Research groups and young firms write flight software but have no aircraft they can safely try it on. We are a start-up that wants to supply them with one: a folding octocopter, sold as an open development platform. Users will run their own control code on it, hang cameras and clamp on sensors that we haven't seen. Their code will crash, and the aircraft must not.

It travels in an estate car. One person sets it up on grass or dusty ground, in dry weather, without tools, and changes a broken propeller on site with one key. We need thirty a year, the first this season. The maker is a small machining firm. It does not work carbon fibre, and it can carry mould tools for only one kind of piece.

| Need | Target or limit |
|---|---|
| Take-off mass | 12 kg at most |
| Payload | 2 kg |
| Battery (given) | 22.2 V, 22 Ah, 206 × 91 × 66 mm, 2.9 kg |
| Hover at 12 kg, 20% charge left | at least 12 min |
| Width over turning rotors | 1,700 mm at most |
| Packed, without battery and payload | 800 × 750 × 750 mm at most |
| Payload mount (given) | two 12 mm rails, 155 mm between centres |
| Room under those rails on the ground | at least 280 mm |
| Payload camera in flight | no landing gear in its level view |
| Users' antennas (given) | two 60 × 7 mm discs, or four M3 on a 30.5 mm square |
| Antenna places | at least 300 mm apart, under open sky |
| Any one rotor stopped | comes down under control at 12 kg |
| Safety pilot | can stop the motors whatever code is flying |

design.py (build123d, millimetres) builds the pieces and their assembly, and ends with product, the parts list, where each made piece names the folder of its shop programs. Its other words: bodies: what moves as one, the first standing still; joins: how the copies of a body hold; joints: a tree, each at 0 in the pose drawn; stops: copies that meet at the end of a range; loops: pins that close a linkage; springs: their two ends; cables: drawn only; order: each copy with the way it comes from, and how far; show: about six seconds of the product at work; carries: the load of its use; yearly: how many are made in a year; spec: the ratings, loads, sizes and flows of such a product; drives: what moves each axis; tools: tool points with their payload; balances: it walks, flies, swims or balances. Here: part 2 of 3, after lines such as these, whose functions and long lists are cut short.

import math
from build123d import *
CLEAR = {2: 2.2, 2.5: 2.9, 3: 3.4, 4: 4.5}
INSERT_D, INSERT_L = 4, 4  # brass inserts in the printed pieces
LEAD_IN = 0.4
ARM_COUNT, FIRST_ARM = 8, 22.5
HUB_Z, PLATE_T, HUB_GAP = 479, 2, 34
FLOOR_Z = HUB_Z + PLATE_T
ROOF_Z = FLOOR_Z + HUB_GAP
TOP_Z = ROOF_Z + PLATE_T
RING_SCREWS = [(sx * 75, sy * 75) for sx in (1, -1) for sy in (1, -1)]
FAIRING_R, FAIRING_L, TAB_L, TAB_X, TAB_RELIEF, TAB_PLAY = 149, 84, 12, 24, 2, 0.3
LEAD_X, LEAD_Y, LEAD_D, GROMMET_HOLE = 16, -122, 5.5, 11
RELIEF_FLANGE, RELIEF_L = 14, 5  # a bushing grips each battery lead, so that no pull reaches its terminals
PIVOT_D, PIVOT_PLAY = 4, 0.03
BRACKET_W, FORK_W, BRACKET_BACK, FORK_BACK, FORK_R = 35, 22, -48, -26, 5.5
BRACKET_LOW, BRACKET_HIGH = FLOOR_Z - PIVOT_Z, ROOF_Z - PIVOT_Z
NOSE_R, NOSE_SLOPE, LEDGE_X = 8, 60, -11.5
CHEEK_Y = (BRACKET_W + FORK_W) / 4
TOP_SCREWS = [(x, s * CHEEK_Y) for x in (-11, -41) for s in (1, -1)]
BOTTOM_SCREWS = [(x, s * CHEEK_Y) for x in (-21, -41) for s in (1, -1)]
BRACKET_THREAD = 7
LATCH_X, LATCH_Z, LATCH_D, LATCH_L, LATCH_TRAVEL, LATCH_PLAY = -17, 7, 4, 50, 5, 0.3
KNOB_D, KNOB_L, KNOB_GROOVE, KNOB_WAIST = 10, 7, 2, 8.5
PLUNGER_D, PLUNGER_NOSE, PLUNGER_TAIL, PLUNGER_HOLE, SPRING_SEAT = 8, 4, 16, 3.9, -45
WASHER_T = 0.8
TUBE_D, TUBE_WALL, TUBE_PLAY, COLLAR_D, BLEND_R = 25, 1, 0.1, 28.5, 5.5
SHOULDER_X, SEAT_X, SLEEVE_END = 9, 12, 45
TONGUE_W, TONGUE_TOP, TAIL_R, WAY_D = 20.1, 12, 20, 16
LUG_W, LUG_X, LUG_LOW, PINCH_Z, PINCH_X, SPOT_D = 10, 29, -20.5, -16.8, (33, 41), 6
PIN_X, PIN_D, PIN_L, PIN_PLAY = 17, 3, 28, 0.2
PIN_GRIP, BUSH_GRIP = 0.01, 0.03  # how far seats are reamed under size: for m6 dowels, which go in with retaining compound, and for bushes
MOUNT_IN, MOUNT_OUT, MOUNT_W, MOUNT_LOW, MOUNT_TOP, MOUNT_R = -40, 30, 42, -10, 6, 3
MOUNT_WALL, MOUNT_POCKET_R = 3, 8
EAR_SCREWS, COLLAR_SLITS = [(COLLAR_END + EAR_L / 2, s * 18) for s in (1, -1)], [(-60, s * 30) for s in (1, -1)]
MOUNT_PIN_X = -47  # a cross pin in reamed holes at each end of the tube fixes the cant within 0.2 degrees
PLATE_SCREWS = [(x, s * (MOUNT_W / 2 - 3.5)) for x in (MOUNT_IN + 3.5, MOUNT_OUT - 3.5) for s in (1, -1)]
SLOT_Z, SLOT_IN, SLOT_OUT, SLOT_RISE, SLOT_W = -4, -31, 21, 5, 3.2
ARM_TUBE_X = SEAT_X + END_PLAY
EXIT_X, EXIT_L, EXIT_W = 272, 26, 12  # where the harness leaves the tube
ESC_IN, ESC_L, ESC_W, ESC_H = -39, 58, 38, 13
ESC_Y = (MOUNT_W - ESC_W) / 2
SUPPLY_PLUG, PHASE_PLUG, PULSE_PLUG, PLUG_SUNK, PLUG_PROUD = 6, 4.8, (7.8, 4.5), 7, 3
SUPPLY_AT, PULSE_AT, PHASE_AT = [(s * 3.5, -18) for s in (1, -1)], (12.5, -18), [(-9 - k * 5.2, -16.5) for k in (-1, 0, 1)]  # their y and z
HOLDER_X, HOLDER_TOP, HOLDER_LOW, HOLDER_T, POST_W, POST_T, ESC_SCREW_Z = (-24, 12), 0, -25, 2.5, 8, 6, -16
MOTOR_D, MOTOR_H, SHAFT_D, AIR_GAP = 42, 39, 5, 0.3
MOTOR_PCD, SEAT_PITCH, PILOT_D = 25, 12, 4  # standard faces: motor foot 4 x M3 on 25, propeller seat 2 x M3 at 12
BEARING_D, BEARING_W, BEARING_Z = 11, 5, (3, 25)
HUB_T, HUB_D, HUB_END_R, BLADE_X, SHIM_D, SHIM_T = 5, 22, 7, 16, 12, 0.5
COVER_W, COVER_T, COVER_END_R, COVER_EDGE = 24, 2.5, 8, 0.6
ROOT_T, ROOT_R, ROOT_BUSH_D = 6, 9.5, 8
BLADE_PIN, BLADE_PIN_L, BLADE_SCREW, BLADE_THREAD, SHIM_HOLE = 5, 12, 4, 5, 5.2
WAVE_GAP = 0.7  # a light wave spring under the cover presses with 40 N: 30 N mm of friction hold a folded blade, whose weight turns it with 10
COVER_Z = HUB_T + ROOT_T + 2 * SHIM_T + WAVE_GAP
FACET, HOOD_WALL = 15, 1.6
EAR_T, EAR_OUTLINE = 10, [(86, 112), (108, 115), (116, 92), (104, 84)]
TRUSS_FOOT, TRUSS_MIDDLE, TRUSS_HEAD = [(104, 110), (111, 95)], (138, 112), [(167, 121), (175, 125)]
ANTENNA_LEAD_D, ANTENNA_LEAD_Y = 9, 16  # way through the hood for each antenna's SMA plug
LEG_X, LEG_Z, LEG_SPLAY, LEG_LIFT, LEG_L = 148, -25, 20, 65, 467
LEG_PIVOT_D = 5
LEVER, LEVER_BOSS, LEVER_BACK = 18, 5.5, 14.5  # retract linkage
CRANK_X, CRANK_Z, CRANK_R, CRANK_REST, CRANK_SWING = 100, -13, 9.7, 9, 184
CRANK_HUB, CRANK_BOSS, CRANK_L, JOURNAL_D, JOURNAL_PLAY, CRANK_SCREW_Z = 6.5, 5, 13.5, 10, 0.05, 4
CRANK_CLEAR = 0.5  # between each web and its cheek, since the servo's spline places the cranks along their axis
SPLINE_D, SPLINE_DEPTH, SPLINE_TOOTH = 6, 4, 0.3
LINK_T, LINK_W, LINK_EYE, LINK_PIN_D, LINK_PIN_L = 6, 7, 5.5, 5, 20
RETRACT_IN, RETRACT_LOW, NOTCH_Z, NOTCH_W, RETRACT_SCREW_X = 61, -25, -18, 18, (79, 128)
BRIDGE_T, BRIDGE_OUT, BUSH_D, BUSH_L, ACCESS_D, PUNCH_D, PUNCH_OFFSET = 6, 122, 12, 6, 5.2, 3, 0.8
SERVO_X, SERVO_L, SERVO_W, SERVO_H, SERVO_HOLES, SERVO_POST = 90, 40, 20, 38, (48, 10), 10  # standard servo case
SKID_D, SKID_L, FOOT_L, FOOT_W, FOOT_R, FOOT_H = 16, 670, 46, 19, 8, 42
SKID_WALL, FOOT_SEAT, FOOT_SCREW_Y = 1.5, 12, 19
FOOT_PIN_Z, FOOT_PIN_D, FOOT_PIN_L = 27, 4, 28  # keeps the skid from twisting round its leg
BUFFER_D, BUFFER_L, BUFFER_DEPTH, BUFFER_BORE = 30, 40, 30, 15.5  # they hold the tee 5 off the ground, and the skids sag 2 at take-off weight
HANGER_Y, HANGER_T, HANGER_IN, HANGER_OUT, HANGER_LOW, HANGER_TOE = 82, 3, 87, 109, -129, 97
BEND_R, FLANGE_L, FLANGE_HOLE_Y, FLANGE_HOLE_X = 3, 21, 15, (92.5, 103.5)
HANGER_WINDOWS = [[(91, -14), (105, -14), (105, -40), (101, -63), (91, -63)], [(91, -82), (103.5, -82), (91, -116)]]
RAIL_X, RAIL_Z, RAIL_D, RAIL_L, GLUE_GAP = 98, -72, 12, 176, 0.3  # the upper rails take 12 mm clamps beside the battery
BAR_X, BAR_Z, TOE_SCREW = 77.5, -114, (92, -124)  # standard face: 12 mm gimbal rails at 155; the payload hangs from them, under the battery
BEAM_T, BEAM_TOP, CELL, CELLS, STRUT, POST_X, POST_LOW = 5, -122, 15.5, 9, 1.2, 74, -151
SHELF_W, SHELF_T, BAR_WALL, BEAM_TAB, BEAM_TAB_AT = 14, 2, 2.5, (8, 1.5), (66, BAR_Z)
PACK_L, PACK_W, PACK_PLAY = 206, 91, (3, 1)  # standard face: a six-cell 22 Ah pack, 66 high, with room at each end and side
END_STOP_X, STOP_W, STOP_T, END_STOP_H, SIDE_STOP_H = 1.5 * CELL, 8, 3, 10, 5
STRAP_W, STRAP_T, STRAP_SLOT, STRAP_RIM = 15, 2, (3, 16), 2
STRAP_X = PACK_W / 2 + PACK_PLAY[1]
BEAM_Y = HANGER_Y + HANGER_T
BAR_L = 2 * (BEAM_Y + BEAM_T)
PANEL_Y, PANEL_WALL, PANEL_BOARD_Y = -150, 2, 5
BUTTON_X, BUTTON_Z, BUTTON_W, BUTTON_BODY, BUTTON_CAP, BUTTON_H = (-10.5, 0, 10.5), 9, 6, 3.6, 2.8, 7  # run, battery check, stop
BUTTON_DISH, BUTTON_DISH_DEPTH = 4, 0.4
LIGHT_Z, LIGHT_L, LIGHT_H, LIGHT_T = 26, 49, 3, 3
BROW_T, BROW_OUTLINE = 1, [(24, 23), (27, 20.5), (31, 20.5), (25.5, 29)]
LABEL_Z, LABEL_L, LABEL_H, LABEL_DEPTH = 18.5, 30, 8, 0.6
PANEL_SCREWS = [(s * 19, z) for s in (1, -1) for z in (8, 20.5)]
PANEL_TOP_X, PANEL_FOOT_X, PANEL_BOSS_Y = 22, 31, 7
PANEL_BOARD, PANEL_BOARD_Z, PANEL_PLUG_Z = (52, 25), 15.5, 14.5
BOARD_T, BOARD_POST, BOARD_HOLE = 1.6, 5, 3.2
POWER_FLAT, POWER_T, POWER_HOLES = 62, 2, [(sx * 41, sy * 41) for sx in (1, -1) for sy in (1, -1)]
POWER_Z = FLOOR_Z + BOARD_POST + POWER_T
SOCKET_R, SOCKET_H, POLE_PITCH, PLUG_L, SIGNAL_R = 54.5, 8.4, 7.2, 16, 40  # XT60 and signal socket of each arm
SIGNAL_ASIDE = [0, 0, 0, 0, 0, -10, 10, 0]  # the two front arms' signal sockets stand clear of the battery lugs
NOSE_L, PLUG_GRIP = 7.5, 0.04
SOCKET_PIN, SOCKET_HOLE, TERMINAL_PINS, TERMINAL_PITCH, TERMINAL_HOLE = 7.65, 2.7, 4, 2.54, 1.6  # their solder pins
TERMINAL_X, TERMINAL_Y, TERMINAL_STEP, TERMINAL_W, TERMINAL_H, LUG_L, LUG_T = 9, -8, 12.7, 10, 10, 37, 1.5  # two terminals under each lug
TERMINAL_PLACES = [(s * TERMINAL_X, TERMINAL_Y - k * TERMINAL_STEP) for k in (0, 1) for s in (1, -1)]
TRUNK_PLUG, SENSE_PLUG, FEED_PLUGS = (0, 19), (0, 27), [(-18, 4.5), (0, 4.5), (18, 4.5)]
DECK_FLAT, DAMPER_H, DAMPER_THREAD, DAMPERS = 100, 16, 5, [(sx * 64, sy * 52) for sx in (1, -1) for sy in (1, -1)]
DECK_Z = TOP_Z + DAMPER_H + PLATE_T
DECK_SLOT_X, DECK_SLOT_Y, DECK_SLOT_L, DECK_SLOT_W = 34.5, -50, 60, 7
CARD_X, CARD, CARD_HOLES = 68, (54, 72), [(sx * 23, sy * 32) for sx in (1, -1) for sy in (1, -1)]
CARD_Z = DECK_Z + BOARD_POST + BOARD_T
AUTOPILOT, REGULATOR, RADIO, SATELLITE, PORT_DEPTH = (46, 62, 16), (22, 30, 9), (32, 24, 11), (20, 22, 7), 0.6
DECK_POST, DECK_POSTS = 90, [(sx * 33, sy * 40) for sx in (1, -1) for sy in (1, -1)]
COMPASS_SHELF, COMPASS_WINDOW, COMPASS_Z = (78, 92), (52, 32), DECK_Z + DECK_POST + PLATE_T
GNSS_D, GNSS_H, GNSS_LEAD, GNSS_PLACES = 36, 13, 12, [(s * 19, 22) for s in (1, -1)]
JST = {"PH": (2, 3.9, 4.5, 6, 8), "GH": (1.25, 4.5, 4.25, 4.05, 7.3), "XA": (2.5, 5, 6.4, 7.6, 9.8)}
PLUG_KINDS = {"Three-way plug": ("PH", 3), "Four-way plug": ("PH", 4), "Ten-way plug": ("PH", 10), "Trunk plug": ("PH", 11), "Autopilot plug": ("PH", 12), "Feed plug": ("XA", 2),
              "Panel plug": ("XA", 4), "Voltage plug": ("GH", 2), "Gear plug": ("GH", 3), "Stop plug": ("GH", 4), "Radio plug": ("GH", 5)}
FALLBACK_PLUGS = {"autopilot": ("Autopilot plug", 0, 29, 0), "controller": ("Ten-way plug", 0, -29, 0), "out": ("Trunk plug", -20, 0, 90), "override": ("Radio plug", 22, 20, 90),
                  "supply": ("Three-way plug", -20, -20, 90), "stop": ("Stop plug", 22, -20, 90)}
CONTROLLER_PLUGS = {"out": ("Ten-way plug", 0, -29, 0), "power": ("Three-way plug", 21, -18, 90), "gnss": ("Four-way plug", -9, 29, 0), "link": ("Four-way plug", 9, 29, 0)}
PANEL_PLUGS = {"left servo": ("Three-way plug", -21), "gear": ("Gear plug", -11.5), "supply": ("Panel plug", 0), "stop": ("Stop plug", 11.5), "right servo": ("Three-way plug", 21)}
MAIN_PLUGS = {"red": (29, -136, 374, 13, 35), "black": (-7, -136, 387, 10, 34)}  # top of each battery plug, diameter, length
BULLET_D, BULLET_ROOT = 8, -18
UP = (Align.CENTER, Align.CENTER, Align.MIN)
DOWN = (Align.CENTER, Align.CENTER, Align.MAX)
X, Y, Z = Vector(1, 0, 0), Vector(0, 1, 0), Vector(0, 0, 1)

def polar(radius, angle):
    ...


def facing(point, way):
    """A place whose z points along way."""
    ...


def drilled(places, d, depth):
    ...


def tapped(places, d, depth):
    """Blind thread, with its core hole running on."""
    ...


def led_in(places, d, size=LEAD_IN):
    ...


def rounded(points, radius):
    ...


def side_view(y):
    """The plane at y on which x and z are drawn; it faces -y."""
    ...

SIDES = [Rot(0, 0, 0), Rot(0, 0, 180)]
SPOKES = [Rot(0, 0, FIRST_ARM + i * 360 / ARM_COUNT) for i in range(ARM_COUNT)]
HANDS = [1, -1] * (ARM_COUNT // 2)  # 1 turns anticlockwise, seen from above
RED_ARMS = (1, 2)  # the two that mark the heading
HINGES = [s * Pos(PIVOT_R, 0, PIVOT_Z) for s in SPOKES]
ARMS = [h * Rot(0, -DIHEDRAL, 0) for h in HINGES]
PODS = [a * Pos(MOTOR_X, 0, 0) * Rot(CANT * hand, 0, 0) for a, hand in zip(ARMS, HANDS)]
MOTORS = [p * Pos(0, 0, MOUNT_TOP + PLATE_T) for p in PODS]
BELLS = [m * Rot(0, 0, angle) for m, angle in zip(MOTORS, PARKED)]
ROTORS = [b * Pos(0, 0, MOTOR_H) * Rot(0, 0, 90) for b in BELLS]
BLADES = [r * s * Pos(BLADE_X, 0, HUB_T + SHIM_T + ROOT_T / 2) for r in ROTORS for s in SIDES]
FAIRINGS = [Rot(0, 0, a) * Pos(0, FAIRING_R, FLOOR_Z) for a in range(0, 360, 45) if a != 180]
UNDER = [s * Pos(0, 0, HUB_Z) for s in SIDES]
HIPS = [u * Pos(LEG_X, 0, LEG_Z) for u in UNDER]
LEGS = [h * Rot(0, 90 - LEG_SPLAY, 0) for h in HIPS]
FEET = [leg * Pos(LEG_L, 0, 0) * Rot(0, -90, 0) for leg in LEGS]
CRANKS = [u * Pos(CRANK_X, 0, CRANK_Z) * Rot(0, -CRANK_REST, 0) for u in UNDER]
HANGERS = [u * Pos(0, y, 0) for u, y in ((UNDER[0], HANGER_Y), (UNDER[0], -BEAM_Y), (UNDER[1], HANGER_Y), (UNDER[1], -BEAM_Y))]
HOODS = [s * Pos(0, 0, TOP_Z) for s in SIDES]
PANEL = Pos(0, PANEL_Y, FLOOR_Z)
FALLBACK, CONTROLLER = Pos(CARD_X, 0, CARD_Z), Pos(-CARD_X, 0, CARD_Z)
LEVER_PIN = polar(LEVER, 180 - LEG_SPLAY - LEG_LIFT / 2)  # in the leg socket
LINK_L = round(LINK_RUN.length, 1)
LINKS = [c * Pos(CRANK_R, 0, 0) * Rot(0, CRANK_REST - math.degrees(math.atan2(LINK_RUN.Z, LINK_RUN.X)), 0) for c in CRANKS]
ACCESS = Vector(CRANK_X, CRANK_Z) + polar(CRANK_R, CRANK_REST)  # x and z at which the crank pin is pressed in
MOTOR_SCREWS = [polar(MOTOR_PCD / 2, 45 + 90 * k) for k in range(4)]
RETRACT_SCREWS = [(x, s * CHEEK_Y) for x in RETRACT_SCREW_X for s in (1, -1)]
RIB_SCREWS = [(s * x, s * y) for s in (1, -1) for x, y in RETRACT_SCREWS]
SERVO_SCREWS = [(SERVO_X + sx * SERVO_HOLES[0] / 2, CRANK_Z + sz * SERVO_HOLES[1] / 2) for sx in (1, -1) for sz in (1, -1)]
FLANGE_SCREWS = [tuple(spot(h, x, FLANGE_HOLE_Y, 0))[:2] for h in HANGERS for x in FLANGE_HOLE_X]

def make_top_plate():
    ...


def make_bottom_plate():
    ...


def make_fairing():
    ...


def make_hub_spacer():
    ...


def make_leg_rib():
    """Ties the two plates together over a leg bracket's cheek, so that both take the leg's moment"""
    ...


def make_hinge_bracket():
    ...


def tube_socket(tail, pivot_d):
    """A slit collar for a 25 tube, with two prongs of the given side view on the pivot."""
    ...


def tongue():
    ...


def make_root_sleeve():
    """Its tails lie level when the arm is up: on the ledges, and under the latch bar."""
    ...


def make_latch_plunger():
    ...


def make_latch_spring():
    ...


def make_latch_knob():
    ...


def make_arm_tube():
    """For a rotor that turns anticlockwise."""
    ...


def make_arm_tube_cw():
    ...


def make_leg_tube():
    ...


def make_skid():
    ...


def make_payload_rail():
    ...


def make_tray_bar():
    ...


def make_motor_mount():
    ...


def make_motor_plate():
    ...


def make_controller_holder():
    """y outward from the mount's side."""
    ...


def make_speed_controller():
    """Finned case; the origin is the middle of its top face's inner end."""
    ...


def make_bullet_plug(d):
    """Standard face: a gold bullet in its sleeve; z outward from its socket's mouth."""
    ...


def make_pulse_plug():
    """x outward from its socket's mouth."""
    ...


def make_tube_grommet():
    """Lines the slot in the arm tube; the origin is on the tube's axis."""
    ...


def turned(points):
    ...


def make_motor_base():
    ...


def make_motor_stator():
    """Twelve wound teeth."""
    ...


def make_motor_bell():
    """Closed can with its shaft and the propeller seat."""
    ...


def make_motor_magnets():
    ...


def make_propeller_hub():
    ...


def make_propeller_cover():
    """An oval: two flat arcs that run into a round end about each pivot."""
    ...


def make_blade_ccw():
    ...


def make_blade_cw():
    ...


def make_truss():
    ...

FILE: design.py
# ---- Legs
def make_leg_socket():
    with BuildSketch() as tail:
        Circle(NOSE_R)
        with Locations(LEVER_PIN):
            Circle(LEVER_BOSS)
        slant = math.degrees(math.atan2(LEVER_PIN[1], LEVER_PIN[0])) + math.degrees(math.acos((NOSE_R - LEVER_BOSS) / LEVER))
        run = Vector(SHOULDER_X, LEVER_BACK) - LEVER_PIN
        back = math.degrees(math.atan2(run.Y, run.X) + math.acos(LEVER_BOSS / run.length))
        Polygon(polar(NOSE_R, slant), (SHOULDER_X, 0), (SHOULDER_X, LEVER_BACK), Vector(LEVER_PIN) + polar(LEVER_BOSS, back), Vector(LEVER_PIN) + polar(LEVER_BOSS, slant), align=None)
        add(tongue())
    with BuildPart() as socket:
        add(tube_socket(tail.sketch, LEG_PIVOT_D))
        seat = [facing((LEVER_PIN[0], TONGUE_W / 2, LEVER_PIN[1]), Y)]
        drilled(seat, LINK_PIN_D - PIN_GRIP, TONGUE_W)
        led_in(seat, LINK_PIN_D - PIN_GRIP)
    return socket.part


def make_leg_bracket():
    """Two cheeks and a bridge, with posts for the servo"""
    out, low = LEG_X + NOSE_R, LEG_Z - NOSE_R
    (a, b), half = RETRACT_SCREW_X, NOTCH_W / 2
    with BuildPart() as bracket:
        with BuildSketch(Plane.XZ) as side:
            Polygon((RETRACT_IN, 0), (RETRACT_IN, RETRACT_LOW), (a - half, RETRACT_LOW), (a - half, NOTCH_Z), (a + half, NOTCH_Z), (a + half, RETRACT_LOW), (b - half, RETRACT_LOW),
                    (b - half, NOTCH_Z), (LEG_X - NOSE_R - 0.5, NOTCH_Z), (LEG_X - NOSE_R - 0.5, low), (out, low), (out, 0), align=None)
            fillet([v for v in side.vertices() if abs(v.Y - NOTCH_Z) < 0.01], BLEND_R)
            fillet(side.vertices().group_by(Axis.Y)[0], NOSE_R)
        extrude(amount=BRACKET_W / 2, both=True)
        with Locations((LEG_X, 0, -BRIDGE_T)):
            Box(2 * LEG_X, FORK_W, -low, align=DOWN, mode=Mode.SUBTRACT)
        with BuildSketch(), Locations((BRIDGE_OUT + FORK_W, 0)):
            RectangleRounded(2 * FORK_W, FORK_W, FORK_R)
        extrude(amount=-BRIDGE_T, mode=Mode.SUBTRACT)
        with BuildSketch(side_view(BRACKET_W / 2)), Locations(*[(SERVO_X + s * (SERVO_HOLES[0] / 2 + 0.5), CRANK_Z) for s in (1, -1)]):
            Rectangle(8, SERVO_W)
        extrude(amount=-SERVO_POST)
        tapped([facing((x, BRACKET_W / 2 + SERVO_POST, z), Y) for x, z in SERVO_SCREWS], 3, BRACKET_THREAD)
        seats = [facing((CRANK_X, s * BRACKET_W / 2, CRANK_Z), s * Y) for s in (1, -1)]
        drilled(seats, BUSH_D - BUSH_GRIP, BRACKET_W / 2)
        led_in(seats, BUSH_D - BUSH_GRIP)
        drilled([facing((ACCESS.X, -BRACKET_W / 2, ACCESS.Y), -Y)], ACCESS_D, BRACKET_W / 2 - FORK_W / 2)
        # with the servo off, a punch drives the crank pin out again
        drilled([facing((ACCESS.X - PUNCH_OFFSET, BRACKET_W / 2, ACCESS.Y), Y)], PUNCH_D, BRACKET_W / 2 - FORK_W / 2)
        drilled([facing((LEG_X, BRACKET_W / 2, LEG_Z), Y)], LEG_PIVOT_D, BRACKET_W)
        drilled([Pos(x, y, 0) for x, y in RETRACT_SCREWS], CLEAR[3], -low)
    return bracket.part


def spline_outline():
    """Standard face: the 25-tooth servo spline."""
    return [polar(SPLINE_D / 2 - SPLINE_TOOTH * (k % 2), k * 180 / 25) for k in range(50)]


CRANK_FACE = LINK_T / 2 + 0.1
CRANK_WEB = FORK_W / 2 - CRANK_CLEAR - CRANK_FACE  # the web slides onto the cheek, which backs all of it while the pin is pressed in


def make_crank():
    """One runs in each cheek, and the crank pin joins the pair; z outward from the link"""
    with BuildPart() as crank:
        with BuildSketch():
            Circle(CRANK_HUB)
            with Locations((CRANK_R, 0)):
                Circle(CRANK_BOSS)
            slant = math.degrees(math.acos((CRANK_HUB - CRANK_BOSS) / CRANK_R))
            Polygon(polar(CRANK_HUB, -slant), Vector(CRANK_R, 0) + polar(CRANK_BOSS, -slant), Vector(CRANK_R, 0) + polar(CRANK_BOSS, slant), polar(CRANK_HUB, slant), align=None)
        extrude(amount=CRANK_WEB)
        Cylinder((JOURNAL_D - JOURNAL_PLAY) / 2, CRANK_L, align=UP)
        chamfer(crank.edges().sort_by(Axis.Z)[-1], LEAD_IN)
        with BuildSketch(Plane.XY.offset(CRANK_L)):
            Polygon(*spline_outline(), align=None)
        extrude(amount=-SPLINE_DEPTH, mode=Mode.SUBTRACT)
        Hole(CLEAR[3] / 2)
        drilled([Rot(180, 0, 0)], SPOT_D, CRANK_SCREW_Z)
        with Locations((CRANK_R, 0)):
            Hole((LINK_PIN_D - PIN_GRIP) / 2)
        led_in([facing((CRANK_R, 0, 0), -Z), Pos(CRANK_R, 0, CRANK_WEB)], LINK_PIN_D - PIN_GRIP)
    return crank.part


def make_link():
    """From the crank pin to the leg's lever"""
    with BuildPart() as link:
        with BuildSketch() as plan:
            with Locations((LINK_L / 2, 0)):
                Rectangle(LINK_L, LINK_W)
            with Locations((0, 0), (LINK_L, 0)):
                Circle(LINK_EYE)
            fillet([v for v in plan.vertices() if abs(abs(v.Y) - LINK_W / 2) < 0.01], 3.5)
        extrude(amount=LINK_T)
        with Locations((0, 0), (LINK_L, 0)):
            Hole((LINK_PIN_D + PIVOT_PLAY) / 2)
    return link.part


SERVO_TOP, SERVO_BORE = BRACKET_W / 2 + 0.5, 8


def make_servo_case():
    """In the leg bracket's coordinates."""
    with BuildPart() as case:
        with BuildSketch(side_view(SERVO_TOP)), Locations((SERVO_X, CRANK_Z)):
            RectangleRounded(SERVO_L, SERVO_W, 1.5)
        extrude(amount=-SERVO_H)
        with BuildSketch(side_view(BRACKET_W / 2 + SERVO_POST)):
            with Locations((SERVO_X, CRANK_Z)):
                RectangleRounded(SERVO_HOLES[0] + 7, SERVO_W - 1, 1.5)
            with Locations(*SERVO_SCREWS):
                Circle(CLEAR[3] / 2, mode=Mode.SUBTRACT)
        extrude(amount=-2.5)
        drilled([facing((CRANK_X, SERVO_TOP, CRANK_Z), -Y)], SPLINE_D + 0.1, SERVO_BORE)
    return case.part


def make_servo_output():
    """In the crank's coordinates."""
    with BuildPart() as output:
        with BuildSketch(Plane.XY.offset(CRANK_L - SPLINE_DEPTH)):
            Polygon(*spline_outline(), align=None)
        extrude(amount=SPLINE_DEPTH + 0.5)
        with Locations((0, 0, CRANK_L + 0.5)):
            Cylinder(SPLINE_D / 2, SERVO_TOP + SERVO_BORE - CRANK_FACE - CRANK_L - 0.5, align=UP)
        drilled([facing((0, 0, CRANK_L - SPLINE_DEPTH), -Z)], 3, 6)
    return output.part


def make_tee():
    """z up the leg from the skid's axis. The leg is glued and pinned in a closed socket; two bolts hold the skid in the sleeve."""
    with BuildPart() as tee:
        with BuildSketch(Plane.XZ) as sleeve:
            Rectangle(FOOT_W, FOOT_W)
            fillet(sleeve.vertices().group_by(Axis.Y)[0], FOOT_R)
        extrude(amount=FOOT_L / 2, both=True)
        with BuildSketch(Plane.XY.offset(FOOT_W / 2)):
            Circle(COLLAR_D / 2)
        extrude(amount=FOOT_H - FOOT_W / 2)
        for mouth, d, depth in ((Pos(0, 0, FOOT_H), TUBE_D, FOOT_H - FOOT_SEAT), (facing((0, FOOT_L / 2, 0), Y), SKID_D, FOOT_L)):
            drilled([mouth], d + TUBE_PLAY, depth)
            led_in([mouth], d + TUBE_PLAY)
        with Locations(facing((0, 0, FOOT_PIN_Z), X)):
            Hole((FOOT_PIN_D - PIN_GRIP) / 2)
        with Locations(*[facing((0, s * FOOT_SCREW_Y, 0), X) for s in (1, -1)]):
            Hole(CLEAR[3] / 2)
    return tee.part


def make_skid_buffer():
    """z from the tube's end outward: a barrel with a groove round it, and a flat cap."""
    r, mouth, tip = BUFFER_D / 2, -BUFFER_DEPTH, BUFFER_L - BUFFER_DEPTH
    with BuildPart() as buffer:
        with BuildSketch(Plane.XZ) as profile:
            with BuildLine():
                Polyline((0, tip), (0, 0), (BUFFER_BORE / 2, 0), (BUFFER_BORE / 2, mouth), (r - 4, mouth))
                ThreePointArc((r - 4, mouth), (r - 1, -22), (r, -13))
                Polyline((r, -13), (r - 1.5, -12), (r - 1.5, -10), (r, -9), (r, 0), (r - 2.5, 2), (r - 2.5, tip), (0, tip))
            make_face()
            fillet(profile.vertices().sort_by_distance((r, tip))[0], 4)
        revolve(axis=Axis.Z)
    return buffer.part


# ---- Tray
def hanger_face(top):
    with BuildSketch() as face:
        Polygon((HANGER_IN, top), (HANGER_IN, HANGER_LOW), (HANGER_TOE - 1, HANGER_LOW), (HANGER_TOE, TOE_SCREW[1] + 4), (HANGER_OUT, RAIL_Z - 2), (HANGER_OUT, top), align=None)
        fillet(face.vertices().group_by(Axis.Y)[0], 2)
        for window in HANGER_WINDOWS:
            add(rounded(window, 1.5), mode=Mode.SUBTRACT)
        with Locations((RAIL_X, RAIL_Z)):
            Circle((RAIL_D + GLUE_GAP) / 2, mode=Mode.SUBTRACT)
        with Locations(TOE_SCREW):
            Circle(CLEAR[3] / 2, mode=Mode.SUBTRACT)
    return face.sketch


def make_hanger():
    """Its web stands on y = 0, and its flange lies under the hub toward +y."""
    knee = BEND_R + HANGER_T
    with BuildPart() as hanger:
        extrude(Plane.XZ * hanger_face(-knee), -HANGER_T)
        with BuildSketch(Plane.YZ.offset(HANGER_IN)):
            with BuildLine():
                Polyline((knee, 0), (FLANGE_L, 0), (FLANGE_L, -HANGER_T), (knee, -HANGER_T))
                CenterArc((knee, -knee), BEND_R, 90, 90)
                Line((HANGER_T, -knee), (0, -knee))
                CenterArc((knee, -knee), knee, 90, 90)
            make_face()
        extrude(amount=HANGER_OUT - HANGER_IN)
        drilled([Pos(x, FLANGE_HOLE_Y, 0) for x in FLANGE_HOLE_X], CLEAR[3], HANGER_T)
    return hanger.part


def tray_beam(front):
    """Drawn flat, z outward: a row of crossed cells between two posts, with an ear and a socket at each end, and a seat for one end of the battery."""
    middle, toe = BEAM_TOP - CELL / 2 - STRUT / 2, TOE_SCREW[0] + 4.5
    cells = [((k - (CELLS - 1) / 2) * CELL, middle) for k in range(CELLS)]
    low, seat, end = middle - CELL / 2 - STRUT / 2, BEAM_TOP + SHELF_T, PACK_L / 2 + PACK_PLAY[0] - BEAM_Y
    with BuildPart() as beam:
        with BuildSketch():
            with Locations((0, middle)):
                Rectangle(2 * POST_X, CELL + STRUT)
            with Locations(*cells):
                RectangleRounded(CELL - STRUT, CELL - 2 * STRUT, 2, mode=Mode.SUBTRACT)
            with Locations(*[c for c in cells if c[0] or not front]):
                Rectangle(CELL * 1.3, STRUT, rotation=45)
                Rectangle(CELL * 1.3, STRUT, rotation=-45)
                Circle(1.8)
            for s in (1, -1):
                with Locations((s * POST_X, (BEAM_TOP + POST_LOW) / 2)):
                    SlotOverall(BEAM_TOP - POST_LOW, 5, rotation=90)
                add(rounded([(s * x, z) for x, z in ((POST_X - 3, low - 3), (toe, TOE_SCREW[1] - 4), (toe, TOE_SCREW[1] + 4.5), (POST_X - 3, TOE_SCREW[1] + 4.5))][::s], 1.5))
                add(rounded([(s * x, z) for x, z in ((POST_X + 3, low + 2), (toe - 9, TOE_SCREW[1] - 4.5), (toe - 9, BEAM_TOP - 2), (POST_X + 3, BEAM_TOP - 2))][::s], 1.5), mode=Mode.SUBTRACT)
                with Locations((s * BAR_X, BAR_Z)):
                    Circle(RAIL_D / 2 + BAR_WALL)
                    Rectangle(RAIL_D + 2 * BAR_WALL, BAR_Z - BEAM_TOP, align=(Align.CENTER, Align.MAX))
                    Circle((RAIL_D + GLUE_GAP) / 2, mode=Mode.SUBTRACT)
                if not front:
                    with Locations((s * BEAM_TAB_AT[0], BEAM_TAB_AT[1])):
                        Rectangle(*BEAM_TAB)
                with Locations((s * TOE_SCREW[0], TOE_SCREW[1])):
                    Circle(CLEAR[3] / 2, mode=Mode.SUBTRACT)
        extrude(amount=BEAM_T)
        # the shelf, slotted for its strap
        with BuildSketch(side_view(BEAM_TOP)):
            with Locations((0, BEAM_T)):
                Rectangle(2 * (BAR_X - RAIL_D / 2), SHELF_W, align=(Align.CENTER, Align.MAX))
            with Locations((0, -STRAP_SLOT[1] / 2)):
                RectangleRounded(2 * (STRAP_X + STRAP_SLOT[0] + 2 * STRAP_RIM), STRAP_SLOT[1] + 2 * STRAP_RIM, STRAP_RIM)
                with GridLocations(2 * STRAP_X + STRAP_SLOT[0], 0, 2, 1):
                    Rectangle(*STRAP_SLOT, mode=Mode.SUBTRACT)
        extrude(amount=-SHELF_T)
        with Locations(*[(s * (STRAP_X + STOP_T / 2), seat, 0) for s in (1, -1)]):
            Box(STOP_T, SIDE_STOP_H, BEAM_T, align=(Align.CENTER, Align.MIN, Align.MIN))
        for s in (1, -1):
            with BuildSketch(Plane.YZ.offset(s * END_STOP_X)):
                Polygon((seat - STOP_T, BEAM_T), (seat, BEAM_T), (seat, end), (seat + END_STOP_H, end), (seat + END_STOP_H, end + STOP_T), (seat - STOP_T, end + STOP_T), align=None)
            extrude(amount=STOP_W / 2, both=True)
            with BuildSketch(Plane.YZ.offset(s * END_STOP_X)):
                Polygon((low, BEAM_T), (BEAM_TOP, BEAM_T), (BEAM_TOP, end + STOP_T), align=None)
            extrude(amount=STRUT / 2, both=True)
    return beam.part


def make_front_beam():
    return tray_beam(True)


def make_rear_beam():
    return tray_beam(False)


def make_battery_strap():
    """In the beam's coordinates. With the tray empty it is wound flat round the shelf; in use it goes under the shelf and over the pack"""
    with BuildPart() as strap:
        with BuildSketch(Plane.XY.offset(-STRAP_SLOT[1] / 2)), Locations((0, BEAM_TOP + SHELF_T / 2)):
            RectangleRounded(2 * (STRAP_X + STRAP_T), SHELF_T + 2 * STRAP_T, STRAP_T)
            Rectangle(2 * STRAP_X, SHELF_T, mode=Mode.SUBTRACT)
        extrude(amount=STRAP_W / 2, both=True)
    return strap.part


# ---- Rim panel
PANEL_SEATS = [Pos(s * PANEL_TOP_X, PANEL_BOSS_Y, HUB_GAP) for s in (1, -1)] + [facing((s * PANEL_FOOT_X, PANEL_BOSS_Y, 0), -Z) for s in (1, -1)]


def make_panel_housing():
    with BuildPart() as housing:
        Box(FAIRING_L, PANEL_WALL, HUB_GAP, align=(Align.CENTER, Align.MIN, Align.MIN))
        with Locations((0, 0, HUB_GAP)):
            Box(2 * PANEL_TOP_X + 9, PANEL_BOSS_Y + 4.5, 5, align=(Align.CENTER, Align.MIN, Align.MAX))
        with GridLocations(2 * PANEL_FOOT_X, 0, 2, 1):
            Box(9, PANEL_BOSS_Y + 4.5, 7, align=(Align.CENTER, Align.MIN, Align.MIN))
        with BuildSketch(Plane.XZ), Locations(*PANEL_SCREWS):
            Circle(2.6)
        extrude(amount=-PANEL_BOARD_Y)
        with BuildSketch(Plane.XZ):
            Polygon(*BROW_OUTLINE, *[(-x, z) for x, z in BROW_OUTLINE[::-1]], align=None)
        extrude(amount=BROW_T)
        with BuildSketch(side_view(-BROW_T)):
            with Locations(*PANEL_SCREWS):
                Circle(CLEAR[2] / 2)
            with Locations(*[(x, BUTTON_Z) for x in BUTTON_X]):
                Rectangle(BUTTON_W + 0.6, BUTTON_W + 0.6)
            with Locations((0, LIGHT_Z)):
                Rectangle(LIGHT_L + GLUE_GAP, LIGHT_H + GLUE_GAP)
        extrude(amount=-BROW_T - PANEL_BOARD_Y, mode=Mode.SUBTRACT)
        with BuildSketch(Plane.XZ), Locations((0, LABEL_Z)):
            RectangleRounded(LABEL_L, LABEL_H, 1)
        extrude(amount=-LABEL_DEPTH, mode=Mode.SUBTRACT)
        drilled(PANEL_SEATS, INSERT_D, 5)
    return housing.part


def make_light_bar():
    with BuildPart() as bar:
        Box(LIGHT_L, LIGHT_H, LIGHT_T, align=UP)
    return bar.part


def make_panel_button():
    with BuildPart() as button:
        Box(BUTTON_W, BUTTON_W, BUTTON_BODY, align=UP)
        Cylinder(1.75, BUTTON_H, align=UP)
        with Locations((0, 0, BUTTON_H)):
            Box(BUTTON_W, BUTTON_W, BUTTON_CAP, align=DOWN)
        drilled([Pos(0, 0, BUTTON_H)], BUTTON_DISH, BUTTON_DISH_DEPTH)
    return button.part


# ---- Boards, deck and bought electronics
def card(size, holes, d=BOARD_HOLE, thick=BOARD_T):
    with BuildPart() as board:
        with BuildSketch():
            RectangleRounded(*size, 3)
        extrude(amount=thick)
        with Locations(*holes):
            Hole(d / 2)
    return board.part


def make_fallback_board():
    return card(CARD, CARD_HOLES)


def make_controller_board():
    return card(CARD, CARD_HOLES)


def make_panel_board():
    return card(PANEL_BOARD, [(x, z - PANEL_BOARD_Z) for x, z in PANEL_SCREWS], CLEAR[2])


def make_compass_shelf():
    with BuildPart() as shelf:
        add(card(COMPASS_SHELF, DECK_POSTS, CLEAR[3], PLATE_T))
        with BuildSketch():
            with Locations(*GNSS_PLACES):
                Circle(GNSS_LEAD / 2)
            with Locations((0, -COMPASS_SHELF[1] / 5)):
                RectangleRounded(*COMPASS_WINDOW, 6)
        extrude(amount=PLATE_T, mode=Mode.SUBTRACT)
    return shelf.part


def make_power_board():
    with BuildPart() as board:
        with BuildSketch():
            RegularPolygon(POWER_FLAT, ARM_COUNT, major_radius=False)
        extrude(amount=POWER_T)
        with Locations(*POWER_HOLES):
            Hole(BOARD_HOLE / 2)
        with Locations(*[s * Pos(SOCKET_R - SOCKET_PIN, 0, 0) for s in SPOKES]), GridLocations(0, POLE_PITCH, 1, 2):
            Hole(SOCKET_HOLE / 2)
        with Locations(*TERMINAL_PLACES), GridLocations(TERMINAL_PITCH, TERMINAL_PITCH, TERMINAL_PINS, TERMINAL_PINS):
            Hole(TERMINAL_HOLE / 2)
    return board.part


CARD_POSTS = [(s * CARD_X + x, y) for s in (1, -1) for x, y in CARD_HOLES]


def make_deck():
    with BuildPart() as deck:
        with BuildSketch() as plan:
            RegularPolygon(DECK_FLAT, 8, major_radius=False, rotation=FIRST_ARM)
            fillet(plan.vertices(), 8)
            with GridLocations(2 * DECK_SLOT_X, 0, 2, 1):
                SlotOverall(DECK_SLOT_L, DECK_SLOT_W, rotation=90, mode=Mode.SUBTRACT)
            with Locations((0, DECK_SLOT_Y)):
                SlotOverall(DECK_SLOT_L, DECK_SLOT_W, mode=Mode.SUBTRACT)
            with GridLocations(2 * CARD_X, 0, 2, 1):
                RectangleRounded(32, 48, 6, mode=Mode.SUBTRACT)
        extrude(amount=PLATE_T)
        with Locations(*DECK_POSTS, *DAMPERS, *CARD_POSTS):
            Hole(CLEAR[3] / 2)
    return deck.part


def unit(size, sockets):
    """A cased unit with sunk sockets in its lid."""
    with BuildPart() as case:
        with BuildSketch():
            RectangleRounded(*size[:2], 3)
        extrude(amount=size[2])
        chamfer(case.edges().group_by(Axis.Z)[-1], 1)
        with Locations(*[(x, y, size[2]) for x, y in sockets]):
            Box(9, 4, PORT_DEPTH, align=DOWN, mode=Mode.SUBTRACT)
    return case.part


AUTOPILOT_PLUGS = {"radio": (12, 25), "telemetry": (-12, 25), "gnss": (12, 15), "link": (-12, 15), "out": (12, 5), "voltage": (-13, -7), "sensor": (-13, -17), "gear": (13, -17),
                   "power": (-6, -25), "backup": (6, -25)}
REGULATOR_IN, REGULATOR_OUT = (0, 8), [(-5, -9), (5, -9)]


def make_autopilot():
    return unit(AUTOPILOT, AUTOPILOT_PLUGS.values())


def make_regulator():
    return unit(REGULATOR, [REGULATOR_IN, *REGULATOR_OUT])


def make_radio():
    return unit(RADIO, [(0, -6), (-8, 6), (8, 6)])


def make_satellite():
    return unit(SATELLITE, [(0, 0)])


def make_gnss_receiver():
    with BuildPart() as puck:
        Cylinder(GNSS_D / 2, GNSS_H, align=UP)
        fillet(puck.edges().sort_by(Axis.Z)[-1], 3)
    return puck.part


LEAD_Z = POWER_Z + TERMINAL_H + LUG_T + LEAD_D / 2


def make_current_sensor():
    with BuildPart() as sensor:
        Box(18, 10, LEAD_Z - FLOOR_Z + 8, align=UP)
        drilled([facing((0, 5, LEAD_Z - FLOOR_Z), Y)], LEAD_D + 3, 10)
    return sensor.part

def make_signal_plug(kind):
    """A JST header with its keyed plug in it."""
    series, poles = PLUG_KINDS[kind]
    pitch, ends, depth, header, mated = JST[series]
    length = (poles - 1) * pitch + ends
    with BuildPart() as plug:
        Box(length, depth, header, align=UP)
        Box(length - 1.3, depth - 1.1, mated, align=UP)
    return plug.part


def make_arm_socket():
    """Standard face: an XT60 board socket; x outward from the root of its nose."""
    with BuildPart() as socket:
        Box(9.5, 15.5, SOCKET_H, align=(Align.MAX, Align.CENTER, Align.MIN))
        extrude(Plane.YZ * xt60_nose(), NOSE_L)
    return socket.part


def xt60_nose():
    with BuildSketch() as nose:
        Polygon((-6.9, 1), (4.9, 1), (6.9, 3), (6.9, SOCKET_H - 3), (4.9, SOCKET_H - 1), (-6.9, SOCKET_H - 1), align=None)
    return nose.sketch


def make_arm_plug():
    with BuildPart() as plug:
        with Locations((0, 0, 0.2)):
            Box(PLUG_L, 15.5, SOCKET_H - 0.4, align=(Align.MIN, Align.CENTER, Align.MIN))
        extrude(Plane.YZ * offset(xt60_nose(), -PLUG_GRIP / 2, kind=Kind.INTERSECTION, mode=Mode.PRIVATE), NOSE_L, mode=Mode.SUBTRACT)
    return plug.part


def make_power_terminal():
    with BuildPart() as terminal:
        Box(TERMINAL_W, TERMINAL_W, TERMINAL_H, align=UP)
        drilled([Pos(0, 0, TERMINAL_H)], 5, 8.5)
    return terminal.part


def make_cable_lug():
    with BuildPart() as lug:
        with BuildSketch(), Locations((0, -(TERMINAL_STEP + 7) / 2)):
            SlotCenterToCenter(TERMINAL_STEP + 7, 10, rotation=90)
        extrude(amount=LUG_T)
        with BuildSketch(side_view(-TERMINAL_STEP - 9)), Locations((0, LUG_T + LEAD_D / 2)):
            Circle(LEAD_D / 2 + 1)
        extrude(amount=LUG_L - TERMINAL_STEP - 9)
        with Locations((0, 0), (0, -TERMINAL_STEP)):
            Hole(2.65)
    return lug.part


def make_battery_plug(colour):
    """Standard face: an 8 mm bullet in its sleeve, hanging from its lead. Plus is a pin and minus a socket, so the battery can't be plugged in reversed"""
    (d, length), r = MAIN_PLUGS[colour][3:], BULLET_D / 2
    pin = [(d / 2 - 0.7, -length), (d / 2 - 0.7, BULLET_ROOT), (r, BULLET_ROOT), (r, 2 - length), (0, 2 - length)]
    socket = [(r, -length), (r, BULLET_ROOT), (0, BULLET_ROOT)]
    return turned([(0, 0), (LEAD_D / 2 + 0.5, 0), (d / 2, -7), (d / 2, -length), *(pin if colour == "red" else socket)])


# ---- Standard parts
def keyed(part, top, across, depth):
    with BuildPart() as screw:
        add(part)
        with BuildSketch(Plane.XY.offset(top)):
            RegularPolygon(across / 2, 6, major_radius=False)
        extrude(amount=-depth, mode=Mode.SUBTRACT)
    return screw.part


def shank(d, length):
    return [(0, -length), (0.38 * d, -length), (d / 2, 0.12 * d - length), (d / 2, 0)]


def make_cap_screw(d, length):
    head, key = {2: (1.9, 1.5), 2.5: (2.25, 2), 3: (2.75, 2.5), 5: (4.25, 4)}[d]
    return keyed(turned([*shank(d, length), (head, 0), (head, 0.9 * d), (head - 0.08 * d, d), (0, d)]), d, key, 0.55 * d)


def make_button_screw(d, length):
    head, high, key = {2.5: (2.35, 1.4, 1.5), 3: (2.85, 1.65, 2), 5: (4.75, 2.75, 3)}[d]
    return keyed(turned([*shank(d, length), (head, 0), (head, 0.15 * high), (0.8 * head, 0.62 * high), (0.48 * head, high), (0, high)]), high, key, 0.6 * high)


def make_shoulder_screw(d, grip, screw, thread, head, high):
    r = d / 2 - 0.01
    return keyed(turned([*shank(screw, grip + thread)[:3], (screw / 2, -grip), (r, -grip), (r, 0), (head / 2, 0), (head / 2, high - 0.3), (head / 2 - 0.3, high), (0, high)]), high, d / 2, 0.6 * high)


def make_thumb_screw():
    return turned([*shank(3, 6), (3, 0), (3, 4), (5.5, 5), (6, 5), (6, 7.5), (5.5, 8), (0, 8)])


def make_nut(d, flats, high, collar=0):
    with BuildPart() as nut:
        with BuildSketch():
            RegularPolygon(flats / 2, 6, major_radius=False)
        extrude(amount=high)
        if collar:
            Cylinder(flats / 2 - 0.2, high + collar, align=UP)
        Hole(d / 2)
    return nut.part


def make_ring(bore, outside, high):
    return turned([(bore / 2, 0), (outside / 2, 0), (outside / 2, high), (bore / 2, high)])


def make_insert():
    return turned([(1.5, -INSERT_L), (INSERT_D / 2, -INSERT_L), (INSERT_D / 2, 0), (1.5, 0)])


def make_dowel(d, length):
    return turned([(0, 0), (0.4 * d, 0), (d / 2, 0.1 * d), (d / 2, length - 0.1 * d), (0.4 * d, length), (0, length)])


def make_grommet():
    r = GROMMET_HOLE / 2
    return turned([(r - 1.5, -1.5), (r + 1, -1.5), (r + 1, 0), (r, 0), (r, PLATE_T), (r + 1, PLATE_T), (r + 1, PLATE_T + 1.5), (r - 1.5, PLATE_T + 1.5)])


def make_lead_bushing():
    """Squeezed shut on its lead and pressed in from inside the hub; z up from the plate's underside."""
    r, bore, top = (GROMMET_HOLE + PLUG_GRIP) / 2, LEAD_D / 2, PLATE_T + 1.5
    return turned([(bore, PLATE_T - RELIEF_L), (r - 1, PLATE_T - RELIEF_L), (r, -1), (r, PLATE_T), (RELIEF_FLANGE / 2, PLATE_T), (RELIEF_FLANGE / 2, top), (bore + 1, top), (bore, PLATE_T)])


def make_blind_grommet():
    """Its skin is pierced when an antenna is fitted; z outward from the hood's face."""
    r = ANTENNA_LEAD_D / 2
    return turned([(0, 1), (r + 1.5, 1), (r + 1.5, 0), (r, 0), (r, -HOOD_WALL), (r + 1, -HOOD_WALL), (r + 1, -HOOD_WALL - 1), (r - 1.5, -HOOD_WALL - 1), (r - 1.5, 0.2), (0, 0.2)])


def make_damper():
    with BuildPart() as damper:
        add(turned([(0, 0), (5, 0), (5, 2), (4, DAMPER_H / 2), (5, DAMPER_H - 2), (5, DAMPER_H), (0, DAMPER_H)]))
        drilled([Pos(0, 0, DAMPER_H), Rot(180, 0, 0)], 3, DAMPER_THREAD)
    return damper.part


# ---- Where the small parts go
FLIP = Rot(180, 0, 0)
ALONG_Y = Rot(-90, 0, 0)  # z along +y
UPRIGHT = Rot(90, 0, 0)  # a flat piece stood up, z along -y
PANEL_CARD = PANEL * Pos(0, PANEL_BOARD_Y + BOARD_T, PANEL_BOARD_Z) * UPRIGHT
TRUSS_BOLTS = [h * facing((x, -EAR_T / 2 - PLATE_T, z), -Y) for h in HOODS for x, z in (*TRUSS_FOOT, TRUSS_MIDDLE, *TRUSS_HEAD)]
BEAMS = [u * Pos(0, -BEAM_Y, 0) * UPRIGHT for u in UNDER]
TOE_BOLTS = [b * Pos(s * TOE_SCREW[0], TOE_SCREW[1], BEAM_T) for b in BEAMS for s in (1, -1)]
FOOT_BOLTS = [f * facing((FOOT_W / 2, s * FOOT_SCREW_Y, 0), X) for f in FEET for s in (1, -1)]
CRANK_SEATS = [c * turn * Pos(0, CRANK_FACE, 0) * ALONG_Y for c in CRANKS for turn in (Rot(0, 0, 0), FLIP)]  # the servo's side first
SOCKETS = ARMS + LEGS
TERMINALS = [Pos(x, y, POWER_Z) for x, y in TERMINAL_PLACES]


def on_card(board, plugs):
    return {name: (kind, board * Pos(x, y, 0) * Rot(0, 0, turn)) for name, (kind, x, y, turn) in plugs.items()}


# Each board's connectors by their use: kind and place
BOARD_PLUGS = {
    "Power board-1": {**{f"pulse {i + 1}": ("Three-way plug", s * Pos(SIGNAL_R, y, POWER_Z) * Rot(0, 0, 90)) for i, (s, y) in enumerate(zip(SPOKES, SIGNAL_ASIDE))},
                      **{f"feed {k + 1}": ("Feed plug", Pos(x, y, POWER_Z)) for k, (x, y) in enumerate(FEED_PLUGS)},
                      "voltage": ("Voltage plug", Pos(*SENSE_PLUG, POWER_Z)), "trunk": ("Trunk plug", Pos(*TRUNK_PLUG, POWER_Z))},
    "Panel board-1": {name: (kind, PANEL * Pos(x, PANEL_BOARD_Y + BOARD_T, PANEL_PLUG_Z) * ALONG_Y) for name, (kind, x) in PANEL_PLUGS.items()},
    "Fallback board-1": on_card(FALLBACK, FALLBACK_PLUGS),
    "Controller board-1": on_card(CONTROLLER, CONTROLLER_PLUGS),
}
PLUG_SEATS = {kind: [(board, place) for board, plugs in BOARD_PLUGS.items() for k, place in plugs.values() if k == kind] for kind in PLUG_KINDS}

if __name__ == "__main__":
    bracket, sleeve, plunger, spring, knob = make_hinge_bracket(), make_root_sleeve(), make_latch_plunger(), make_latch_spring(), make_latch_knob()
    arm_tube, arm_tube_cw = make_arm_tube(), make_arm_tube_cw()
    tube_grommet, mount, motor_plate, holder, esc = make_tube_grommet(), make_motor_mount(), make_motor_plate(), make_controller_holder(), make_speed_controller()
    base, stator, bell, magnets = make_motor_base(), make_motor_stator(), make_motor_bell(), make_motor_magnets()
    propeller_hub, cover, blade_ccw, blade_cw = make_propeller_hub(), make_propeller_cover(), make_blade_ccw(), make_blade_cw()
    fairing, spacer, leg_rib, truss, hanger, rail, bar = make_fairing(), make_hub_spacer(), make_leg_rib(), make_truss(), make_hanger(), make_payload_rail(), make_tray_bar()
    leg_bracket, leg_socket, crank, link, servo, output = make_leg_bracket(), make_leg_socket(), make_crank(), make_link(), make_servo_case(), make_servo_output()
    leg_tube, tee, skid, buffer = make_leg_tube(), make_tee(), make_skid(), make_skid_buffer()
    socket, plug, terminal, lug, regulator, radio, gnss = make_arm_socket(), make_arm_plug(), make_power_terminal(), make_cable_lug(), make_regulator(), make_radio(), make_gnss_receiver()
    button, damper, grommet, blind_grommet, thumb_screw, strap = make_panel_button(), make_damper(), make_grommet(), make_blind_grommet(), make_thumb_screw(), make_battery_strap()
    supply_plug, phase_plug, pulse_plug = make_bullet_plug(SUPPLY_PLUG), make_bullet_plug(PHASE_PLUG), make_pulse_plug()
    signal, lead_bushing = {kind: make_signal_plug(kind) for kind in PLUG_KINDS}, make_lead_bushing()
    cap = {size: make_cap_screw(*size) for size in ((2, 10), (2.5, 6), (3, 6), (3, 8), (3, 10), (3, 25))}
    round_head = {size: make_button_screw(*size) for size in ((2.5, 6), (3, 6), (3, 8), (3, 10), (3, 12), (3, 14), (3, 20), (3, 25), (5, 8))}
    locknut, leg_nut, small_nut, insert = make_nut(3, 5.5, 2.4, 1.6), make_nut(4, 7, 3.2, 1.8), make_nut(2, 4, 1.6), make_insert()
    pivot_bolt, leg_bolt = make_shoulder_screw(PIVOT_D, BRACKET_W, 3, 6, 7, 3), make_shoulder_screw(LEG_PIVOT_D, BRACKET_W, 4, 7, 9, 4)
    blade_screw, bush = make_shoulder_screw(BLADE_PIN, BLADE_PIN_L, BLADE_SCREW, BLADE_THREAD, 8, 2.2), make_ring(JOURNAL_D, BUSH_D, BUSH_L)
    latch_bar, cross_pin, tee_pin, link_pin = make_dowel(LATCH_D, LATCH_L), make_dowel(PIN_D, PIN_L), make_dowel(FOOT_PIN_D, FOOT_PIN_L), make_dowel(LINK_PIN_D, LINK_PIN_L)
    washer, leg_washer, shim, clip = make_ring(4.3, 9, WASHER_T), make_ring(5.3, 10, WASHER_T), make_ring(SHIM_HOLE, SHIM_D, SHIM_T), make_ring(4, 9, 0.7)
    wave, blade_bush = make_ring(5.3, 10, WAVE_GAP), make_ring(BLADE_PIN + PIVOT_PLAY, ROOT_BUSH_D, ROOT_T)
    outer, inner = make_ring(7.1, BEARING_D, BEARING_W), make_ring(SHAFT_D, 6.9, BEARING_W)
    board_post, truss_post, deck_post = make_ring(3.2, 6, BOARD_POST), make_ring(3.2, 6, EAR_T), make_ring(3, 6, DECK_POST)

    assembly = Compound(children=[
        Pos(0, 0, HUB_Z) * make_bottom_plate(),  # Bottom plate-1
        Pos(0, 0, ROOF_Z) * make_top_plate(),  # Top plate-1
        *[f * Pos(0, PLATE_T / 2, HUB_GAP / 2) * UPRIGHT * fairing for f in FAIRINGS],  # Fairing
        *[Pos(x, y, FLOOR_Z) * spacer for x, y in RING_SCREWS],  # Hub spacer
        *[u * Pos(sum(RETRACT_SCREW_X) / 2, s * CHEEK_Y, PLATE_T) * leg_rib for u in UNDER for s in (1, -1)],  # Leg rib
        *[h * Pos(x, y, BRACKET_LOW - PLATE_T) * FLIP * round_head[3, 8] for h in HINGES for x, y in BOTTOM_SCREWS],  # Bottom screw
        *[Pos(x, y, HUB_Z) * FLIP * round_head[3, 8] for x, y in RING_SCREWS],  # Bottom screw
        *[h * Pos(x, y, BRACKET_HIGH + PLATE_T) * round_head[3, 8] for h in HINGES for x, y in TOP_SCREWS],  # Top screw
        *[Pos(x, y, TOP_Z) * round_head[3, 8] for x, y in RIB_SCREWS],  # Top screw
        *[h * bracket for h in HINGES],  # Hinge bracket
        *[h * facing((SPRING_SEAT, 0, LATCH_Z), X) * spring for h in HINGES],  # Latch spring
        *[h * Pos(LATCH_X, 0, LATCH_Z) * Rot(0, 90, 0) * plunger for h in HINGES],  # Latch plunger
        *[h * facing((LATCH_X, -LATCH_L / 2, LATCH_Z), Y) * latch_bar for h in HINGES],  # Latch bar
        *[h * facing((LATCH_X, s * (LATCH_L / 2 - KNOB_L), LATCH_Z), s * Y) * knob for h in HINGES for s in (1, -1)],  # Latch knob
        *[h * facing((0, BRACKET_W / 2, 0), Y) * pivot_bolt for h in HINGES],  # Pivot bolt
        *[h * facing((0, -BRACKET_W / 2, 0), -Y) * locknut for h in HINGES],  # Pivot nut
        *[h * facing((0, s * TONGUE_W / 2, 0), s * Y) * washer for h in HINGES for s in (1, -1)],  # Pivot washer
        *[a * sleeve for a in ARMS],  # Root sleeve
        *[a * Pos(PIN_X, 0, -PIN_L / 2) * cross_pin for a in SOCKETS],  # Cross pin
        *[a * facing((x, LUG_W / 2, PINCH_Z), Y) * cap[3, 10] for a in SOCKETS for x in PINCH_X],  # Pinch screw
        *[a * Pos(ARM_TUBE_X, 0, 0) * arm_tube for a, hand in zip(ARMS, HANDS) if hand > 0],  # Arm tube
        *[a * Pos(ARM_TUBE_X, 0, 0) * arm_tube_cw for a, hand in zip(ARMS, HANDS) if hand < 0],  # Arm tube CW
        *[a * Pos(EXIT_X, 0, 0) * tube_grommet for a in ARMS],  # Tube grommet
        *[p * mount for i, p in enumerate(PODS) if i not in RED_ARMS],  # Motor mount
        *[PODS[i] * mount for i in RED_ARMS],  # Red motor mount
        *[p * Pos(x, y, LUG_W / 2) * cap[3, 10] for p in PODS for x, y in EAR_SCREWS],  # Collar screw
        *[p * Pos(MOUNT_PIN_X, 0, -PIN_L / 2) * cross_pin for p in PODS],  # Mount pin
        *[p * Pos(0, 0, MOUNT_TOP) * motor_plate for p in PODS],  # Motor plate
        *[m * Pos(x, y, 0) * round_head[2.5, 6] for m in MOTORS for x, y in PLATE_SCREWS],  # Plate screw
        *[m * Pos(x, y, -PLATE_T) * FLIP * cap[3, 6] for m in MOTORS for x, y in MOTOR_SCREWS],  # Motor screw
        *[p * Pos(0, MOUNT_W / 2, 0) * holder for p in PODS],  # Controller holder
        *[p * facing((x, MOUNT_W / 2 + POST_T, SLOT_Z), Y) * round_head[3, 14] for p in PODS for x in HOLDER_X],  # Holder screw
        *[p * facing((x, MOUNT_W / 2 - MOUNT_WALL, SLOT_Z), -Y) * locknut for p in PODS for x in HOLDER_X],  # Holder nut
        *[p * Pos(ESC_IN, ESC_Y, MOUNT_LOW) * esc for p in PODS],  # Speed controller
        *[p * facing((ESC_IN, y, z), -X) * supply_plug for p in PODS for y, z in SUPPLY_AT],  # Controller plug
        *[p * Pos(ESC_IN, *PULSE_AT) * SIDES[1] * pulse_plug for p in PODS],  # Pulse plug
        *[p * facing((ESC_IN + ESC_L, y, z), X) * phase_plug for p in PODS for y, z in PHASE_AT],  # Motor plug
        *[p * facing((x, MOUNT_W / 2 + POST_T, ESC_SCREW_Z), Y) * round_head[3, 10] for p in PODS for x in HOLDER_X],  # Controller screw
        *[m * base for m in MOTORS],  # Motor base
        *[m * stator for m in MOTORS],  # Motor stator
        *[m * Pos(0, 0, z) * outer for m in MOTORS for z in BEARING_Z],  # Motor bearing outer ring
        *[m * Pos(0, 0, z) * inner for m in MOTORS for z in BEARING_Z],  # Motor bearing inner ring
        *[b * bell for b in BELLS],  # Motor bell
        *[m * magnets for m in MOTORS],  # Motor magnets
        *[m * Pos(0, 0, BEARING_Z[0] - 0.7) * clip for m in MOTORS],  # Motor clip
        *[r * propeller_hub for r in ROTORS],  # Propeller hub
        *[r * Pos(0, s * SEAT_PITCH / 2, HUB_T) * cap[3, 10] for r in ROTORS for s in (1, -1)],  # Hub screw
        *[b * blade_ccw for k, b in enumerate(BLADES) if HANDS[k // 2] > 0],  # Blade CCW
        *[b * blade_cw for k, b in enumerate(BLADES) if HANDS[k // 2] < 0],  # Blade CW
        *[b * Pos(0, 0, -ROOT_T / 2) * blade_bush for b in BLADES],  # Blade bush
        *[b * Pos(0, 0, z) * shim for b in BLADES for z in (-ROOT_T / 2 - SHIM_T, ROOT_T / 2)],  # Blade washer
        *[b * Pos(0, 0, ROOT_T / 2 + SHIM_T) * wave for b in BLADES],  # Blade spring
        *[r * Pos(0, 0, COVER_Z) * cover for r in ROTORS],  # Propeller cover
        *[r * s * Pos(BLADE_X, 0, COVER_Z + COVER_T) * blade_screw for r in ROTORS for s in SIDES],  # Blade screw
        *[u * leg_bracket for u in UNDER],  # Leg bracket
        *[u * Pos(x, y, NOTCH_Z) * FLIP * cap[3, 25] for u in UNDER for x, y in RETRACT_SCREWS],  # Leg screw
        *[u * servo for u in UNDER],  # Servo case
        *[c * output for c in CRANK_SEATS[::2]],  # Servo output
        *[u * facing((x, BRACKET_W / 2 + SERVO_POST + 2.5, z), Y) * cap[3, 8] for u in UNDER for x, z in SERVO_SCREWS],  # Servo screw
        *[c * Pos(0, 0, FORK_W / 2 - CRANK_FACE) * bush for c in CRANK_SEATS],  # Crank bush
        *[c * crank for c in CRANK_SEATS],  # Crank
        *[c * Pos(0, 0, CRANK_SCREW_Z) * FLIP * cap[3, 10] for c in CRANK_SEATS[::2]],  # Crank screw
        *[c * facing((CRANK_R, -LINK_PIN_L / 2, 0), Y) * link_pin for c in CRANKS],  # Crank pin
        *[k * Pos(0, -LINK_T / 2, 0) * ALONG_Y * link for k in LINKS],  # Link
        *[h * facing((0, BRACKET_W / 2, 0), Y) * leg_bolt for h in HIPS],  # Leg bolt
        *[h * facing((0, -BRACKET_W / 2, 0), -Y) * leg_nut for h in HIPS],  # Leg nut
        *[h * facing((0, s * TONGUE_W / 2, 0), s * Y) * leg_washer for h in HIPS for s in (1, -1)],  # Leg washer
        *[g * leg_socket for g in LEGS],  # Leg socket
        *[g * facing((LEVER_PIN[0], -LINK_PIN_L / 2, LEVER_PIN[1]), Y) * link_pin for g in LEGS],  # Lever pin
        *[g * Pos(SEAT_X, 0, 0) * leg_tube for g in LEGS],  # Leg tube
        *[f * tee for f in FEET],  # Tee
        *[f * facing((-FOOT_PIN_L / 2, 0, FOOT_PIN_Z), X) * tee_pin for f in FEET],  # Tee pin
        *[b * round_head[3, 25] for b in FOOT_BOLTS],  # Tee screw
        *[b * Pos(0, 0, -FOOT_W) * FLIP * locknut for b in FOOT_BOLTS],  # Tee nut
        *[f * Pos(0, -SKID_L / 2, 0) * Rot(0, 0, 90) * skid for f in FEET],  # Skid
        *[f * facing((0, s * SKID_L / 2, 0), s * Y) * buffer for f in FEET for s in (1, -1)],  # Skid buffer
        *[h * hanger for h in HANGERS],  # Hanger
        *[Pos(x, y, HUB_Z - HANGER_T) * FLIP * round_head[3, 10] for x, y in FLANGE_SCREWS],  # Hanger screw
        *[Pos(x, y, FLOOR_Z) * locknut for x, y in FLANGE_SCREWS],  # Hanger nut
        *[u * Pos(RAIL_X, -RAIL_L / 2, RAIL_Z) * Rot(0, 0, 90) * rail for u in UNDER],  # Payload rail
        *[u * Pos(BAR_X, -BAR_L / 2, BAR_Z) * Rot(0, 0, 90) * bar for u in UNDER],  # Tray bar
        BEAMS[0] * make_front_beam(),  # Front beam-1
        BEAMS[1] * make_rear_beam(),  # Rear beam-1
        *[b * strap for b in BEAMS],  # Battery strap
        *[b * round_head[3, 14] for b in TOE_BOLTS],  # Beam screw
        *[b * Pos(0, 0, -BEAM_T - HANGER_T) * FLIP * locknut for b in TOE_BOLTS],  # Beam nut
        Pos(0, 0, POWER_Z - POWER_T) * make_power_board(),  # Power board-1
        *[Pos(x, y, FLOOR_Z) * board_post for x, y in POWER_HOLES],  # Board spacer
        *[Pos(x, y, DECK_Z) * board_post for x, y in CARD_POSTS],  # Board spacer
        *[Pos(x, y, POWER_Z) * round_head[3, 14] for x, y in POWER_HOLES],  # Board screw
        *[Pos(x, y, CARD_Z) * round_head[3, 14] for x, y in CARD_POSTS],  # Board screw
        *[Pos(x, y, HUB_Z) * FLIP * locknut for x, y in POWER_HOLES],  # Board nut
        *[Pos(x, y, DECK_Z - PLATE_T) * FLIP * locknut for x, y in CARD_POSTS],  # Board nut
        *[s * Pos(SOCKET_R, 0, POWER_Z) * socket for s in SPOKES],  # Arm socket
        *[s * Pos(SOCKET_R, 0, POWER_Z) * plug for s in SPOKES],  # Arm plug
        *[t * terminal for t in TERMINALS],  # Power terminal
        *[t * Pos(0, 0, TERMINAL_H) * lug for t in TERMINALS[:2]],  # Cable lug
        *[t * Pos(0, 0, TERMINAL_H + LUG_T) * round_head[5, 8] for t in TERMINALS],  # Terminal screw
        *[p * signal["Three-way plug"] for _, p in PLUG_SEATS["Three-way plug"]],  # Three-way plug
        *[p * signal["Four-way plug"] for _, p in PLUG_SEATS["Four-way plug"]],  # Four-way plug
        *[p * signal["Ten-way plug"] for _, p in PLUG_SEATS["Ten-way plug"]],  # Ten-way plug
        *[p * signal["Trunk plug"] for _, p in PLUG_SEATS["Trunk plug"]],  # Trunk plug
        *[p * signal["Autopilot plug"] for _, p in PLUG_SEATS["Autopilot plug"]],  # Autopilot plug
